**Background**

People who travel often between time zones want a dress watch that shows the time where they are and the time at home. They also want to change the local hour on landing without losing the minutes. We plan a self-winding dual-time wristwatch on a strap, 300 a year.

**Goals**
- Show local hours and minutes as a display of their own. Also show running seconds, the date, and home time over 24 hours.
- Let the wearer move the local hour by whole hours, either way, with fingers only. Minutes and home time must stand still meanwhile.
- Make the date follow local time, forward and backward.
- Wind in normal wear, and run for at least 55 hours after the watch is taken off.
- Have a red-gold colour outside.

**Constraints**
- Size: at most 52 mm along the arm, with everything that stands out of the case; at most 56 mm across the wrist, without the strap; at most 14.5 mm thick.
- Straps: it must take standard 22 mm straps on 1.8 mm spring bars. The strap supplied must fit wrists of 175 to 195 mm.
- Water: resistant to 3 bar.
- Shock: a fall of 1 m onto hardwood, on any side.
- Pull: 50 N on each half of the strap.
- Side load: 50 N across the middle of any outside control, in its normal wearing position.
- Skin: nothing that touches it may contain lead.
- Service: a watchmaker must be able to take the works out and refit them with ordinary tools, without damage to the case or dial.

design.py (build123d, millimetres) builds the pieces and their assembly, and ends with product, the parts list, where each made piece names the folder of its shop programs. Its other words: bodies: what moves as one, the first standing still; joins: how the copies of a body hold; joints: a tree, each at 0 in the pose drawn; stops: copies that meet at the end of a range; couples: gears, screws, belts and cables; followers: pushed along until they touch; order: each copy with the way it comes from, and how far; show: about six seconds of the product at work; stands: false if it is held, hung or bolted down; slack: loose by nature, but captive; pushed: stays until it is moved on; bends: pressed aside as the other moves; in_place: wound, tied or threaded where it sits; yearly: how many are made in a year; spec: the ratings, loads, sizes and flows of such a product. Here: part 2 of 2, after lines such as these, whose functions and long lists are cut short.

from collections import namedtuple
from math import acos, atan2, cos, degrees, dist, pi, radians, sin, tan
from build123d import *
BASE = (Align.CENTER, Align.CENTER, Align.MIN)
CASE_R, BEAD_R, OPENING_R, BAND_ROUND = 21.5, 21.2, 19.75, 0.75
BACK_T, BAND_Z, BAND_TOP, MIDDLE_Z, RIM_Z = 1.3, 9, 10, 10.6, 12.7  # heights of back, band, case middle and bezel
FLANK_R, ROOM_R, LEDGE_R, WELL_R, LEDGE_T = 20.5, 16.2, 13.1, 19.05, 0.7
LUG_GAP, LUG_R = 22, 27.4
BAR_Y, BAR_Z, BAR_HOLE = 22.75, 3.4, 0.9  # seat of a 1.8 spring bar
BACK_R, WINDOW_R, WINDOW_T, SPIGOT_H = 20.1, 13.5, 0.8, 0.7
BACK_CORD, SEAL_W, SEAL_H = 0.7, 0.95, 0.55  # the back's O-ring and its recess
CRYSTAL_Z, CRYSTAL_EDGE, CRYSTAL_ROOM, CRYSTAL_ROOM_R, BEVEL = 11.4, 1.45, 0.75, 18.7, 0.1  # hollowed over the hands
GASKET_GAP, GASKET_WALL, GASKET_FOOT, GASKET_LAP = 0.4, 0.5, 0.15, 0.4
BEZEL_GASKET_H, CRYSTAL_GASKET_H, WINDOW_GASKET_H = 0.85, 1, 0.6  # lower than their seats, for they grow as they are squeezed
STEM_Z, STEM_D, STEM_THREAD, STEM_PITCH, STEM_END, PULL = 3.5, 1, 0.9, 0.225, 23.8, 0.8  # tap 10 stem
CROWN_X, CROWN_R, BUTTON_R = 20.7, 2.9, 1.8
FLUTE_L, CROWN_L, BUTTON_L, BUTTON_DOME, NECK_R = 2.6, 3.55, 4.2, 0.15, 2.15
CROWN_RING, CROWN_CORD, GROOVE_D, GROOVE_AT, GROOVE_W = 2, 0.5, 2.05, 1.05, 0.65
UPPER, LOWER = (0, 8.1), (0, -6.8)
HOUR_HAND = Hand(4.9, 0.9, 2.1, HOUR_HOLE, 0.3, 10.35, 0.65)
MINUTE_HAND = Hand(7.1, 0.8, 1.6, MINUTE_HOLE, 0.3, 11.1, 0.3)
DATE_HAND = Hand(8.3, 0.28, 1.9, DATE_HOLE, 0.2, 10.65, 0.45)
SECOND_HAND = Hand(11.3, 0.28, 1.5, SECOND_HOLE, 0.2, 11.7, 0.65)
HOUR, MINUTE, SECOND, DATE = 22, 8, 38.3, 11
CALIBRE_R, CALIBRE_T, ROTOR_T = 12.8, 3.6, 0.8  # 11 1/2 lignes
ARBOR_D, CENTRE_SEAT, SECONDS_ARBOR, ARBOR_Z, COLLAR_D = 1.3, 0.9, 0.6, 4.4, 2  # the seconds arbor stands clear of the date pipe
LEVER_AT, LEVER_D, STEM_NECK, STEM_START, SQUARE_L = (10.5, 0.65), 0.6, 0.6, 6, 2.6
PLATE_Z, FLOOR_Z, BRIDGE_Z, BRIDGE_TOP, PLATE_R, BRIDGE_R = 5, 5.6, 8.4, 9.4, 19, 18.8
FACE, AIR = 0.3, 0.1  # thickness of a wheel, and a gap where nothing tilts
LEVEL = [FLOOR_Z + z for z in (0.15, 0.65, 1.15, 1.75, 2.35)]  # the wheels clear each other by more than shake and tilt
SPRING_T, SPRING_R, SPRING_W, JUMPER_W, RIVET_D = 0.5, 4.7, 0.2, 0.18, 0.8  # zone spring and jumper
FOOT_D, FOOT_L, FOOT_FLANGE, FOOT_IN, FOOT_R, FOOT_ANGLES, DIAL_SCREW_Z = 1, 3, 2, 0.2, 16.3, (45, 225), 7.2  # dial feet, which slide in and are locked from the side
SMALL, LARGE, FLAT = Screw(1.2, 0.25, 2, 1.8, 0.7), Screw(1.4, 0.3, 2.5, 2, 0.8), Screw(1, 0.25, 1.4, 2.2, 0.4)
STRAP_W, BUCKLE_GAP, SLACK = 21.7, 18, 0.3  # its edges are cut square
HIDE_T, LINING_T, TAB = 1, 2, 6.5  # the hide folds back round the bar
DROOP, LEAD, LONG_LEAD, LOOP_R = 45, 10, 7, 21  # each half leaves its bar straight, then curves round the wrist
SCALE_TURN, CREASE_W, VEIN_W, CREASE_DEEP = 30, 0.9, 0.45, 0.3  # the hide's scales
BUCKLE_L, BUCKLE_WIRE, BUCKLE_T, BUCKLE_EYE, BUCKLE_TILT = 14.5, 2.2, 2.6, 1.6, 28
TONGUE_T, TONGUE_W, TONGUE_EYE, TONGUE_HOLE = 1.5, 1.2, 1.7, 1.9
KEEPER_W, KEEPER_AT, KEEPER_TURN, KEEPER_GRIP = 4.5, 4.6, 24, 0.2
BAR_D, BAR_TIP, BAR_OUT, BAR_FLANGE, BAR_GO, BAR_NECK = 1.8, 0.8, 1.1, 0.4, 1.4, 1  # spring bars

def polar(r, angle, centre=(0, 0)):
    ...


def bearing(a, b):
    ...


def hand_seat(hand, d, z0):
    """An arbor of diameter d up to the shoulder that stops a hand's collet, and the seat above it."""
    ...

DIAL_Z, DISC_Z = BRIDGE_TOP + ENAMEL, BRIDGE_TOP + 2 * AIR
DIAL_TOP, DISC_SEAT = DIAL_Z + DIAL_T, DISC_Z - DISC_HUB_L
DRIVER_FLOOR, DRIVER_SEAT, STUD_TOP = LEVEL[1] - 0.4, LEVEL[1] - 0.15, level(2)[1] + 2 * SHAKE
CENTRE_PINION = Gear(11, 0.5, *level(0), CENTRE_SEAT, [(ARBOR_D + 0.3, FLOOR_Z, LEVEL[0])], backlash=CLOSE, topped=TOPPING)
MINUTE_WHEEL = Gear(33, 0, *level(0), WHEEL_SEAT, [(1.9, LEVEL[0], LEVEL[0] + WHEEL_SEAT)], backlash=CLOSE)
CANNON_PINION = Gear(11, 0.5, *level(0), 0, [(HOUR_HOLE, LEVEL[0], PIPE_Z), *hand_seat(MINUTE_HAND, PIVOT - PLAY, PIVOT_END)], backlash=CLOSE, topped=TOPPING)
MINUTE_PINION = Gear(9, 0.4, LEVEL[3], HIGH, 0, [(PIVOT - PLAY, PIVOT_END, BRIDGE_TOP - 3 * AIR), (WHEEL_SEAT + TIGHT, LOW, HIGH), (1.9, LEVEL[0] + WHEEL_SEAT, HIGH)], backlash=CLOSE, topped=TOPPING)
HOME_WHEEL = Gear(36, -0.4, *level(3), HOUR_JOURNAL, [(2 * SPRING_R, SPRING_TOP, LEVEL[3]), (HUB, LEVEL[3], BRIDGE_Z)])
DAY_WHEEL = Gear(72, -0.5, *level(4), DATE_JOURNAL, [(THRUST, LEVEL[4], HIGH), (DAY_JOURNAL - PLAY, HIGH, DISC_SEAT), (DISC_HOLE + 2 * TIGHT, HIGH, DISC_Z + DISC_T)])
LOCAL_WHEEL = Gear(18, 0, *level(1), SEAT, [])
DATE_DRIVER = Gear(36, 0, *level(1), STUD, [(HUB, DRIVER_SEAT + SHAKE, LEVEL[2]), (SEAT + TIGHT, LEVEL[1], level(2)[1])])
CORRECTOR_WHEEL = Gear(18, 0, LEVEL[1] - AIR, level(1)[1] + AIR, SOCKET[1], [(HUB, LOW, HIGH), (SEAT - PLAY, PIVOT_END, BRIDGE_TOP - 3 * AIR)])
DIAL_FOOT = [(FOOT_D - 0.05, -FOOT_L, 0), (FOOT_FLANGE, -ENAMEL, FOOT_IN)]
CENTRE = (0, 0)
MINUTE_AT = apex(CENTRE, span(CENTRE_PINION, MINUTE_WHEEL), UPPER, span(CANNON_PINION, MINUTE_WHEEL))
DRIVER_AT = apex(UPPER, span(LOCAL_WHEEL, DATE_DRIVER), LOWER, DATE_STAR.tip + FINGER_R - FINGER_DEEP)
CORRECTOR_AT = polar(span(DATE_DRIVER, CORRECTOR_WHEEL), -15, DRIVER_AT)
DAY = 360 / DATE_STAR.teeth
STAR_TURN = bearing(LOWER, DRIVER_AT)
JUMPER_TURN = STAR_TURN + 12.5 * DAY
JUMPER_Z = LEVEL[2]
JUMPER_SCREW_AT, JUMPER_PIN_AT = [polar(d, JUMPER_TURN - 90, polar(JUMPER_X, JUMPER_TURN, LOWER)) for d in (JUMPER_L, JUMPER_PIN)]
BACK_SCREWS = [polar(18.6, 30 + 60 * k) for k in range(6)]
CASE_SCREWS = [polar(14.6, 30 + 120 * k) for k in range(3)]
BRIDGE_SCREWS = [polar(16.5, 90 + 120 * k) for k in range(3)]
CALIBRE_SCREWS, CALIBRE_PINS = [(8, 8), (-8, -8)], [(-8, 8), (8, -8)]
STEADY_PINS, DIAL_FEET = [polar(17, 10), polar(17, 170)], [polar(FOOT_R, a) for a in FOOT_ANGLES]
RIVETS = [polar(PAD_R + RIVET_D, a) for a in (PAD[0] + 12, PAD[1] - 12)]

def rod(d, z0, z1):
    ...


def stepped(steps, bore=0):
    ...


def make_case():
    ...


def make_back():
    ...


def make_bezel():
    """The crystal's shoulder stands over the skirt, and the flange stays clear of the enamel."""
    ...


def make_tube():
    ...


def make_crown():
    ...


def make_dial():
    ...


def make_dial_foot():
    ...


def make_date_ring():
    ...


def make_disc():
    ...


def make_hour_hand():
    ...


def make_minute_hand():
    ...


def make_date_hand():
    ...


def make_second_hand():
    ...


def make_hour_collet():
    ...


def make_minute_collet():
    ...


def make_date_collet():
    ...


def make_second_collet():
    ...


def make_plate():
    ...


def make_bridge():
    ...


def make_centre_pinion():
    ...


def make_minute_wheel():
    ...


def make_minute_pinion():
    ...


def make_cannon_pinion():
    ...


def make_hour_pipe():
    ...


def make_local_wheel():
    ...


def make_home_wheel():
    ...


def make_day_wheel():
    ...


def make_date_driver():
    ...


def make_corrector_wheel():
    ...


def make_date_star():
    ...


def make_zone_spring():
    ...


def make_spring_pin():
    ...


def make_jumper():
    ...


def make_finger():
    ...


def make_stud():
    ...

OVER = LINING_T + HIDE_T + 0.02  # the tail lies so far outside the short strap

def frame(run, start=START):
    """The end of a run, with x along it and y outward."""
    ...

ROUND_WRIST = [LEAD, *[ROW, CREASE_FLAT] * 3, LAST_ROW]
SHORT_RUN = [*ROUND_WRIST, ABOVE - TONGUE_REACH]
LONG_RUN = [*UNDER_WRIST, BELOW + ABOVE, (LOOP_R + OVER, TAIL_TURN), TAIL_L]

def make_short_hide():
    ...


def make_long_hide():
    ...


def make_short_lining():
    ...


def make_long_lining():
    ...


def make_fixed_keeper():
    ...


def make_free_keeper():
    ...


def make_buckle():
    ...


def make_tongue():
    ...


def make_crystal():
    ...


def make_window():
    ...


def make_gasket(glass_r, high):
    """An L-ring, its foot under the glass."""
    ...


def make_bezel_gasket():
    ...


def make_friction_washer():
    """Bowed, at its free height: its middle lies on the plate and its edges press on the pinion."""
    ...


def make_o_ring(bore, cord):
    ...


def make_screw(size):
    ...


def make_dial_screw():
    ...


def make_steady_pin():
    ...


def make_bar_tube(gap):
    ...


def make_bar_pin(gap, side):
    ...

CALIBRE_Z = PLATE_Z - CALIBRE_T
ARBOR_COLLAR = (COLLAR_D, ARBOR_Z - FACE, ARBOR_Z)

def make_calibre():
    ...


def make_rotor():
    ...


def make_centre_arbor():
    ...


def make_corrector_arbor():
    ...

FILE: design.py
def make_seconds_arbor():
    return stepped([ARBOR_COLLAR, *hand_seat(SECOND_HAND, SECONDS_ARBOR, ARBOR_Z)])


def make_setting_lever():
    return rod(LEVER_D, STEM_Z - 0.45, STEM_Z + 0.45)

def make_stem():
    groove, shank = (LEVER_AT[0] - LEVER_D / 2 - PULL, LEVER_AT[0] + LEVER_D / 2), CALIBRE_R + 2
    with BuildPart() as stem:
        with Locations((0, 0, STEM_START)):  # drives the sliding pinion
            Box(STEM_NECK, STEM_NECK, SQUARE_L, align=BASE)
        add([rod(STEM_D, STEM_START + SQUARE_L, groove[0]), rod(STEM_NECK, *groove), rod(STEM_D, groove[1], shank), rod(STEM_THREAD, shank, STEM_END)])
    return stem.part


# ---------------------------------------------------------------- assembly

LIFT = frame([*LONG_RUN[:3], (LOOP_R, SCALE_TURN / 2)]).position.X + LINING_T / 2 + HIDE_T
POSE = Pos(0, 0, LIFT) * Rot(90, 0, 0)
SHORT_SIDE = POSE * Plane.YZ.location
LONG_SIDE = POSE * Rot(0, 0, 180) * Plane.YZ.location
CLASP = SHORT_SIDE * frame(SHORT_RUN)
ON_TAIL = SHORT_SIDE * frame([*ROUND_WRIST, (LOOP_R, -KEEPER_TURN)])
OVERTURN = Rot(180, 0, 0)


def at(place=CENTRE, z=0, turn=0):
    return POSE * Location((*place, z), turn)


def on_stem(x):
    return POSE * Pos(x, 0, STEM_Z) * Rot(0, 90, 0)


def point(place=CENTRE, z=0):
    return [round(v, 4) for v in at(place, z).position]


def meshed(gear, place, mate, mate_place, mate_turn):
    """The turn at which a gear's gap meets its mate's tooth."""
    line = bearing(mate_place, place)
    return line + 180 - 180 / gear.teeth + (line - mate_turn) * mate.teeth / gear.teeth


if __name__ == "__main__":
    hours = HOUR + MINUTE / 60
    minute_turn = meshed(MINUTE_WHEEL, MINUTE_AT, CENTRE_PINION, CENTRE, 0)
    home_turn = meshed(HOME_WHEEL, UPPER, MINUTE_PINION, MINUTE_AT, 0)
    driver_turn = meshed(DATE_DRIVER, DRIVER_AT, LOCAL_WHEEL, UPPER, 0)
    finger_turn = bearing(DRIVER_AT, LOWER) + 15 * (hours - 23)  # it points at the star at 23:00, and the date snaps over at midnight
    screw, back_screw, steady_pin, spring_pin = make_screw(SMALL), make_screw(LARGE), make_steady_pin(), make_spring_pin()
    corrector_turn = meshed(CORRECTOR_WHEEL, CORRECTOR_AT, DATE_DRIVER, DRIVER_AT, driver_turn)
    foot, dial_screw = make_dial_foot(), make_dial_screw()
    bars, clasp_bar = [at((0, side * BAR_Y), BAR_Z) for side in (1, -1)], Pos(CLASP.position)
    assembly = Compound(children=[
        at() * make_case(),  # Case-1
        at() * make_back(),  # Back-1
        at() * make_window(),  # Window-1
        at(z=WINDOW_T) * OVERTURN * make_gasket(WINDOW_R, WINDOW_GASKET_H),  # Window gasket-1
        at(z=BACK_T + SEAL_H / 2) * make_o_ring(2 * ROOM_R, BACK_CORD),  # Back seal-1
        *[at(p, LARGE.high) * OVERTURN * back_screw for p in BACK_SCREWS],  # Back screw
        at() * make_bezel(),  # Bezel-1
        at() * make_bezel_gasket(),  # Bezel gasket-1
        at(z=CRYSTAL_Z) * make_gasket(OPENING_R - GASKET_GAP, CRYSTAL_GASKET_H),  # Crystal gasket-1
        at(z=CRYSTAL_Z) * make_crystal(),  # Crystal-1
        on_stem(FLANK_R) * make_tube(),  # Tube-1
        on_stem(FLANK_R + GROOVE_AT + GROOVE_W / 2) * make_o_ring(CROWN_RING, CROWN_CORD),  # Crown seal-1
        on_stem(CROWN_X) * make_crown(),  # Crown-1
        on_stem(0) * make_stem(),  # Stem-1
        at() * make_calibre(),  # Calibre-1
        at(z=CALIBRE_Z) * make_rotor(),  # Rotor-1
        at(LEVER_AT) * make_setting_lever(),  # Setting lever-1
        at() * make_centre_arbor(),  # Centre arbor-1
        at(CORRECTOR_AT, turn=corrector_turn) * make_corrector_arbor(),  # Corrector arbor-1
        at(LOWER) * make_seconds_arbor(),  # Seconds arbor-1
        at() * make_plate(),  # Plate-1
        at() * make_bridge(),  # Bridge-1
        *[at(p, BRIDGE_Z - 1.3) * steady_pin for p in STEADY_PINS],  # Steady pin
        at(JUMPER_PIN_AT, JUMPER_Z - 1.5) * steady_pin,  # Steady pin-3
        *[at(p, FLOOR_Z) * screw for p in CALIBRE_SCREWS],  # Screw
        at(JUMPER_SCREW_AT, JUMPER_Z + SPRING_T) * screw,  # Jumper screw-1
        *[at(p, BRIDGE_TOP - SMALL.high) * screw for p in BRIDGE_SCREWS],  # Screw

        *[at(p, PLATE_Z - LEDGE_T) * OVERTURN * screw for p in CASE_SCREWS],  # Screw
        at() * make_centre_pinion(),  # Centre pinion-1
        at(MINUTE_AT, turn=minute_turn) * make_minute_wheel(),  # Minute wheel-1
        at(MINUTE_AT) * make_minute_pinion(),  # Minute pinion-1
        at(UPPER, turn=meshed(CANNON_PINION, UPPER, MINUTE_WHEEL, MINUTE_AT, minute_turn)) * make_cannon_pinion(),  # Cannon pinion-1
        at(UPPER, FLOOR_Z) * make_friction_washer(),  # Friction washer-1
        at(UPPER, turn=home_turn) * make_home_wheel(),  # Home wheel-1
        at(UPPER, LEVEL[2], home_turn) * make_zone_spring(),  # Zone spring-1
        *[at(UPPER, turn=home_turn) * Pos(p) * spring_pin for p in RIVETS],  # Spring pin
        at(UPPER, turn=home_turn) * make_hour_pipe(),  # Hour pipe-1
        at(UPPER) * make_local_wheel(),  # Local wheel-1
        at(DRIVER_AT, turn=driver_turn) * make_date_driver(),  # Date driver-1
        at(DRIVER_AT, LEVEL[2], finger_turn) * make_finger(),  # Finger-1
        at(DRIVER_AT) * make_stud(),  # Stud-1
        at(DRIVER_AT, STUD_TOP) * make_screw(FLAT),  # Stud screw-1
        at(CORRECTOR_AT, turn=corrector_turn) * make_corrector_wheel(),  # Corrector wheel-1
        at(LOWER, turn=STAR_TURN) * make_date_star(),  # Date star-1
        at(LOWER, JUMPER_Z, JUMPER_TURN) * make_jumper(),  # Jumper-1
        at(LOWER, turn=meshed(DAY_WHEEL, LOWER, MINUTE_PINION, MINUTE_AT, 0)) * make_day_wheel(),  # Day wheel-1
        at(z=DIAL_Z) * make_dial(),  # Dial-1
        *[at(p, DIAL_Z) * foot for p in DIAL_FEET],  # Dial foot
        *[at(z=DIAL_SCREW_Z, turn=a) * Pos(FOOT_R + DIAL_FOOT[0][0] / 2, 0) * Rot(0, 90, 0) * dial_screw for a in FOOT_ANGLES],  # Dial screw
        at(LOWER, DIAL_TOP) * make_date_ring(),  # Date ring-1
        at(LOWER, DISC_Z, -15 * hours) * make_disc(),  # Disc-1
        at(UPPER, HOUR_HAND.z, 90 - 30 * hours) * make_hour_hand(),  # Hour hand-1
        at(UPPER, MINUTE_HAND.z, 90 - 6 * MINUTE) * make_minute_hand(),  # Minute hand-1
        at(LOWER, DATE_HAND.z, 90 - DAY * DATE) * make_date_hand(),  # Date hand-1
        at(LOWER, SECOND_HAND.z, 90 - 6 * SECOND) * make_second_hand(),  # Second hand-1
        at(UPPER, HOUR_HAND.z) * make_hour_collet(),  # Hour collet-1
        at(UPPER, MINUTE_HAND.z) * make_minute_collet(),  # Minute collet-1
        at(LOWER, DATE_HAND.z) * make_date_collet(),  # Date collet-1
        at(LOWER, SECOND_HAND.z) * make_second_collet(),  # Second collet-1
        SHORT_SIDE * make_short_hide(),  # Short hide-1
        SHORT_SIDE * make_short_lining(),  # Short lining-1
        LONG_SIDE * make_long_hide(),  # Long hide-1
        LONG_SIDE * make_long_lining(),  # Long lining-1
        CLASP * Pos(-KEEPER_AT, OVER / 2) * Rot(0, 90, 0) * make_fixed_keeper(),  # Fixed keeper-1
        ON_TAIL * Pos(0, (OVER + HIDE_T) / 2) * Rot(0, 90, 0) * make_free_keeper(),  # Free keeper-1
        CLASP * Rot(0, 0, BUCKLE_TILT) * Rot(90, 0, 0) * make_buckle(),  # Buckle-1
        CLASP * Pos(0, 0, -TONGUE_T / 2) * make_tongue(),  # Tongue-1
        *[bar * make_bar_tube(LUG_GAP) for bar in bars],  # Lug bar
        *[bar * make_bar_pin(LUG_GAP, -1) for bar in bars],  # Lug bar left pin
        *[bar * make_bar_pin(LUG_GAP, 1) for bar in bars],  # Lug bar right pin
        clasp_bar * make_bar_tube(BUCKLE_GAP),  # Buckle bar-1
        clasp_bar * make_bar_pin(BUCKLE_GAP, -1),  # Buckle bar left pin-1
        clasp_bar * make_bar_pin(BUCKLE_GAP, 1),  # Buckle bar right pin-1
    ])

GOLD = "#e6a886 gold"
OUTSIDE = "stainless steel 316"
BRASS, STRIP = "brass C360", "brass C260"
STEEL = "alloy steel 42CrMo4"
# The calibre holds barrels, train, escapement and keyless works, and comes with long arbors for a module. The crown winds it, turns its quick-set
# corrector at the first pull (which runs free otherwise) and its centre arbor at the second
CALIBRE = "self-winding base calibre 25.6 x 3.6, 4 Hz, 65 h, small seconds, three-position stem, quick-set corrector geared 1:3"
CALIBRE_PARTS = ["Setting lever", "Centre arbor", "Corrector arbor", "Seconds arbor"]
HANDS = ["Hour", "Minute", "Date", "Second"]
FRONT, REAR, RIGHT, DOWN = [0, -1, 0], [0, 1, 0], [1, 0, 0], [0, 0, -1]


def made(material, finish, *names, **more):
    return {name: {"folder": name.lower().replace(" ", "_"), "material": material, "finish": finish, **more} for name in names}


def bought(what, material, finish, *names, **more):
    return {name: {"bought": what, "material": material, "finish": finish, **more} for name in names}


def thread(d, pitch, z0, z1, place=CENTRE, male=True):
    return {"male": male, "d": d, "pitch": pitch, "from": [*place, z0], "to": [*place, z1]}


def side_thread(angle):
    return {"male": False, "d": SMALL.d, "pitch": SMALL.pitch, "from": [*polar(PLATE_R, angle), DIAL_SCREW_Z], "to": [*polar(FOOT_R, angle), DIAL_SCREW_Z]}


def screws(size, name, finish="stainless steel"):
    return bought(f"spectacle screw M{size.d} x {size.length}, head {size.head}, slotted, stainless", "stainless steel 304", finish, name,
                  threads=[thread(size.d, size.pitch, 0, -size.length)])


def hinge(name, place, on="case", **more):
    return {"name": name, "type": "hinge", "on": on, "moves": name, "at": point(place, FLOOR_Z), "axis": REAR, **more}


def couple(follows, wheel_copy, gear, drive, drive_copy, driver):
    return {"follows": follows, "drive": drive, "ratio": -driver.teeth / gear.teeth, "between": [wheel_copy, drive_copy]}


def put(*copies, way=FRONT, travel=15, **more):
    return {"put": list(copies), "from": way, "travel": travel, **more}


def group(name, first, *steps):
    return {"group": name, "steps": [{"put": [first]}, *steps]}


def copies(name, first, last):
    return [f"{name}-{k}" for k in range(first, last + 1)]


def spring_bar(name, k):
    return [f"{name}{part}-{k}" for part in ("", " left pin", " right pin")]


def pins_in(name, k):
    return {pin: [side * (BAR_OUT + AIR), 0, 0] for pin, side in zip(spring_bar(name, k)[1:], (1, -1))}


product = {
    "name": "Dual-time wristwatch",
    "yearly": 300,
    "pieces": {
        **made(OUTSIDE, GOLD, "Case", "Bezel", "Back", "Crown", "Tube", "Buckle"),
        **made(BRASS, GOLD, "Date ring", *[hand + " collet" for hand in HANDS]),
        **made(STRIP, GOLD, *[hand + " hand" for hand in HANDS[:3]]),
        **made("spring steel", GOLD, "Second hand"),  # brass might bend in a fall
        **made("phosphor bronze", GOLD, "Tongue"),
        **made("copper", "#f1efe0 enamel", "Dial"),
        **made("copper", "copper", "Dial foot"),
        **made(BRASS, "#26262a nickel", "Disc"),
        **made(BRASS, "nickel", "Plate", threads=[side_thread(a) for a in FOOT_ANGLES]),
        **made(BRASS, "nickel", "Bridge"),
        **made(BRASS, "brass", "Minute wheel", "Local wheel", "Home wheel", "Day wheel", "Date driver", "Corrector wheel", "Date star", "Spring pin"),
        **made(STEEL, "steel", "Centre pinion", "Minute pinion", "Cannon pinion", "Hour pipe", "Stud"),
        **made("spring steel", "steel", "Finger"),
        **made("spring steel", "steel", "Zone spring", "Jumper", flexible=True),
        # alligator hides and calf linings; each keeper's ends are sewn to each other
        **made("leather", "#4a4a4c leather", "Short hide", "Short lining", "Long hide", "Long lining", "Fixed keeper", "Free keeper"),
        **bought(CALIBRE, "brass", "nickel", "Calibre", threads=[thread(SMALL.d, SMALL.pitch, PLATE_Z, PLATE_Z - SMALL.length, p, False) for p in CALIBRE_SCREWS]),
        **bought(CALIBRE, "brass", GOLD, "Rotor"),
        **bought(CALIBRE, "steel", "steel", *CALIBRE_PARTS),
        **bought("winding stem, tap 10 (S0.9)", "steel", "steel", "Stem", threads=[thread(STEM_THREAD, STEM_PITCH, CALIBRE_R + 2, STEM_END)]),
        **bought("domed sapphire watch crystal, box form, 38.7 x 1, edge 1.45", "glass", "clear", "Crystal"),
        **bought("flat sapphire watch crystal 27 x 0.8", "glass", "clear", "Window"),
        **bought(f"crystal gasket, Hytrel L-ring 38.7 x {CRYSTAL_GASKET_H}", "TPE", "#e8cdbd plastic", "Crystal gasket"),
        **bought(f"bezel gasket, Hytrel I-ring 39.5 x {BEZEL_GASKET_H}", "TPE", "#e8cdbd plastic", "Bezel gasket"),
        **bought(f"crystal gasket, Hytrel L-ring 27 x {WINDOW_GASKET_H}", "TPE", "#e8cdbd plastic", "Window gasket"),
        **bought("O-ring 32.4 x 0.7, NBR", "rubber NBR", "black rubber", "Back seal"),
        **bought("O-ring 2 x 0.5, NBR", "rubber NBR", "black rubber", "Crown seal"),
        **screws(SMALL, "Screw"), **screws(SMALL, "Jumper screw"), **screws(LARGE, "Back screw", GOLD),  # the back screws' heads are plated with the case
        **bought("watch screw S1 x 1.4, flat head 2.2, slotted", "stainless steel 304", "stainless steel", "Stud screw", threads=[thread(FLAT.d, FLAT.pitch, 0, -FLAT.length)]),
        **bought("watch dial screw M1.2 x 2, headless, slotted", "stainless steel 304", "stainless steel", "Dial screw", threads=[thread(SMALL.d, SMALL.pitch, SMALL.length, 0)]),
        **bought("watch friction washer 0.9 x 2.7 x 0.03, bowed 0.3", "phosphor bronze", "bronze", "Friction washer", flexible=True),
        **bought("ISO2338 0.8x2", "steel", "steel", "Steady pin"),
        **bought("watch spring bar 22 x 1.8, double flange, hard-drawn stainless, pins to yield at 1000 MPa or more", "stainless steel 304", "stainless steel", "Lug bar", "Lug bar left pin", "Lug bar right pin"),
        **bought("watch spring bar 18 x 1.8, double flange, hard-drawn stainless, pins to yield at 1000 MPa or more", "stainless steel 304", "stainless steel", "Buckle bar", "Buckle bar left pin", "Buckle bar right pin"),
    },
    "bodies": {
        "case": ["Case-1"],  # with straps, buckle and tongue, which lock each other when done up; undone, each swings on its bar
        "time": ["Centre arbor-1", "Centre pinion-1"],
        "seconds": ["Seconds arbor-1", "Second hand-1", "Second collet-1"],
        "minute wheel": ["Minute wheel-1", "Minute pinion-1"],
        "minutes": ["Cannon pinion-1", "Minute hand-1", "Minute collet-1"],
        "home hours": ["Home wheel-1", "Zone spring-1", *copies("Spring pin", 1, 2)],
        "zone": ["Hour pipe-1", "Local wheel-1", "Hour hand-1", "Hour collet-1"],
        "disc": ["Day wheel-1", "Disc-1"],
        "date driver": ["Date driver-1", "Finger-1"],
        "corrector": ["Corrector wheel-1"],
        "quick-set": ["Corrector arbor-1"],
        "date": ["Date star-1", "Date hand-1", "Date collet-1"],
        "rotor": ["Rotor-1"],
        "crown": ["Crown-1", "Stem-1"],
        "free keeper": ["Free keeper-1"],
    },
    "joins": [
        *[[a + "-1", b + "-1", "press"] for a, b in [
            ("Tube", "Case"), ("Bezel gasket", "Case"), ("Bezel", "Bezel gasket"), ("Crystal gasket", "Bezel"), ("Crystal", "Crystal gasket"),
            ("Window gasket", "Back"), ("Window", "Window gasket"), ("Centre pinion", "Centre arbor"), ("Minute wheel", "Minute pinion"),
            ("Local wheel", "Hour pipe"), ("Finger", "Date driver"), ("Stud", "Plate"), ("Disc", "Day wheel"), ("Hour collet", "Hour pipe"),
            ("Minute collet", "Cannon pinion"), ("Date collet", "Date star"), ("Second collet", "Seconds arbor")]],
        *[[hand + " hand-1", hand + " collet-1", "solder"] for hand in HANDS],
        *[[pin, "Plate-1", "press"] for pin in copies("Steady pin", 1, 3)],
        *[[pin, other, "press"] for pin in copies("Spring pin", 1, 2) for other in ("Home wheel-1", "Zone spring-1")],
        *[[foot, "Dial-1", "braze"] for foot in copies("Dial foot", 1, 2)],
        ["Date ring-1", "Dial-1", "glue"], ["Crown-1", "Stem-1", "glue"],  # the crown is screwed on with thread locker
        *[[half + " hide-1", half + " lining-1", how] for half in ("Short", "Long") for how in ("glue", "sew")],  # each tab is stitched to the lining from the wrist side
        ["Fixed keeper-1", "Short hide-1", "sew"],
    ],
    "joints": [
        hinge("time", CENTRE), hinge("seconds", LOWER), hinge("minute wheel", MINUTE_AT), hinge("home hours", UPPER),
        hinge("minutes", UPPER, holds_by=["Friction washer-1", "Cannon pinion-1"]),
        hinge("zone", UPPER, on="home hours", holds_by=["Zone spring-1", "Hour pipe-1"]),
        hinge("disc", LOWER), hinge("date driver", DRIVER_AT), hinge("corrector", CORRECTOR_AT), hinge("quick-set", CORRECTOR_AT),
        hinge("date", LOWER, holds_by=["Jumper-1", "Date star-1"]),
        hinge("rotor", CENTRE, holds_by="hand"),  # its weight swings it as the wrist moves
        {"name": "crown", "type": "turn-slide", "on": "case", "moves": "crown", "at": point((CROWN_X, 0), STEM_Z), "axis": RIGHT, "range": [0, PULL]},
        {"name": "free keeper", "type": "slide", "on": "case", "moves": "free keeper", "at": list(ON_TAIL.position), "axis": list(ON_TAIL.x_axis.direction),
         "range": [-1.5, 1.5], "slack": True},  # it follows the strap's curve for the whole length of the tail
    ],
    "stops": [{"joint": "crown.slide", "at": end, "between": ["Stem-1", "Setting lever-1"]} for end in (0, PULL)],  # the calibre also holds it half way
    "couples": [  # crown, rotor and the three arbors are coupled inside the calibre, seconds to time by 60:1
        couple("minute wheel", "Minute wheel-1", MINUTE_WHEEL, "time", "Centre pinion-1", CENTRE_PINION),
        couple("minutes", "Cannon pinion-1", CANNON_PINION, "minute wheel", "Minute wheel-1", MINUTE_WHEEL),
        couple("home hours", "Home wheel-1", HOME_WHEEL, "minute wheel", "Minute pinion-1", MINUTE_PINION),
        couple("disc", "Day wheel-1", DAY_WHEEL, "minute wheel", "Minute pinion-1", MINUTE_PINION),
        couple("corrector", "Corrector wheel-1", CORRECTOR_WHEEL, "date driver", "Date driver-1", DATE_DRIVER),  # in an hour jump the corrector drives
    ],
    "followers": [{"joint": "date driver", "between": ["Date driver-1", "Local wheel-1"], "pushed": True},  # a gear pair of 18:36 that drives both ways
                  {"joint": "quick-set", "between": ["Corrector arbor-1", "Corrector wheel-1"], "pushed": True},
                  {"joint": "date", "between": ["Date star-1", "Finger-1"], "pushed": True}],  # past its crest the jumper ends the step
    "bends": [["Zone spring-1", "Hour pipe-1"], ["Jumper-1", "Date star-1"], ["Friction washer-1", "Cannon pinion-1"]],
    "order": [
        group("minute wheel", "Minute pinion-1", put("Minute wheel-1", way=REAR)),
        group("date driver", "Date driver-1", put("Finger-1")),
        group("home wheel", "Home wheel-1", put(*copies("Spring pin", 1, 2)), put("Zone spring-1", way=REAR)),
        group("zone unit", "Hour pipe-1", put("Local wheel-1", way=REAR), put("@home wheel")),
        group("dial", "Dial-1", put(*copies("Dial foot", 1, 2), way=REAR), put("Date ring-1")),
        *[group(hand + " hand", hand + " collet-1", put(hand + " hand-1")) for hand in HANDS],
        # the centre pinion is pressed on with the rotor off, and a stake behind the arbor
        {"group": "calibre", "steps": [{"put": ["Calibre-1", *[name + "-1" for name in CALIBRE_PARTS]]}, put("Centre pinion-1"), put("Rotor-1", way=REAR)]},
        group("movement", "Plate-1", put("Stud-1", *copies("Steady pin", 1, 3)), put("@calibre", way=REAR), put(*copies("Screw", 1, 2)),
              put("Friction washer-1", "Corrector wheel-1"), put("Cannon pinion-1"), put("@minute wheel"), put("@date driver"), put("Stud screw-1"), put("@zone unit"),
              put("Date star-1"), put("Jumper-1"), put("Jumper screw-1"), put("Day wheel-1"), put("Bridge-1"), put(*copies("Screw", 3, 5)),
              put("@dial"), *[put(f"Dial screw-{k + 1}", way=[cos(radians(a)), 0, sin(radians(a))]) for k, a in enumerate(FOOT_ANGLES)],
              put("Disc-1"), put("@Hour hand"), put("@Date hand"), put("@Minute hand"), put("@Second hand")),
        group("bezel", "Bezel-1", put("Crystal gasket-1"), put("Crystal-1")),
        group("crown", "Stem-1", put("Crown-1", way=RIGHT)),
        group("back", "Back-1", put("Window gasket-1", way=REAR), put("Window-1", way=REAR), put("Back seal-1")),
        group("head", "Case-1", put("Tube-1", way=RIGHT), put("Crown seal-1", way=RIGHT), put("@movement"), put(*copies("Screw", 6, 8), way=REAR),
              put("@crown", way=RIGHT, travel=20, aside={"Setting lever-1": [0, -0.95, 0]}),
              put("Bezel gasket-1"), put("@bezel"), put("@back", way=REAR), put(*copies("Back screw", 1, 6), way=REAR)),
        group("long strap", "Long hide-1", put("Long lining-1", way=RIGHT, travel=25)),
        {"put": ["Short hide-1"]}, put("Short lining-1", way=RIGHT, travel=25), put(*spring_bar("Lug bar", 1), way=RIGHT, travel=25),
        put("Free keeper-1", way=DOWN, travel=25), put("Fixed keeper-1", way=DOWN), put("Tongue-1", way=DOWN), put(*spring_bar("Buckle bar", 1), way=RIGHT, travel=25),
        put("Buckle-1", aside=pins_in("Buckle bar", 1)),
        {"put": ["@long strap"], "in_place": "threaded"}, put(*spring_bar("Lug bar", 2), way=RIGHT, travel=25),
        put("@head", travel=20, aside=pins_in("Lug bar", 1) | pins_in("Lug bar", 2)),
    ],
    "show": [
        {"move": {"seconds": 360, "time": 6, "rotor": 360}, "seconds": 1.6, "steady": True},
        {"move": {"crown.slide": PULL / 2}, "seconds": 0.3},
        {"move": {"zone": 120, "crown.turn": 360}, "seconds": 1.6},
        {"move": {"crown.slide": PULL}, "seconds": 0.3},
        {"move": {"time": 1086, "crown.turn": 1080}, "seconds": 2},
        {"move": {"crown.slide": 0}, "seconds": 0.3},
    ],
    "spec": {"size": [CROWN_X + BUTTON_L + CASE_R, None, None], "ip": 67,  # water resistant to 3 bar
             "loads": [*[{"on": f"Lug bar-{k}", "newtons": 50, "way": [0, 0.7, side * 0.7]} for k, side in ((1, 1), (2, -1))],
                       {"on": "Crown-1", "newtons": 50, "way": DOWN}]},
    "stands": False,
}
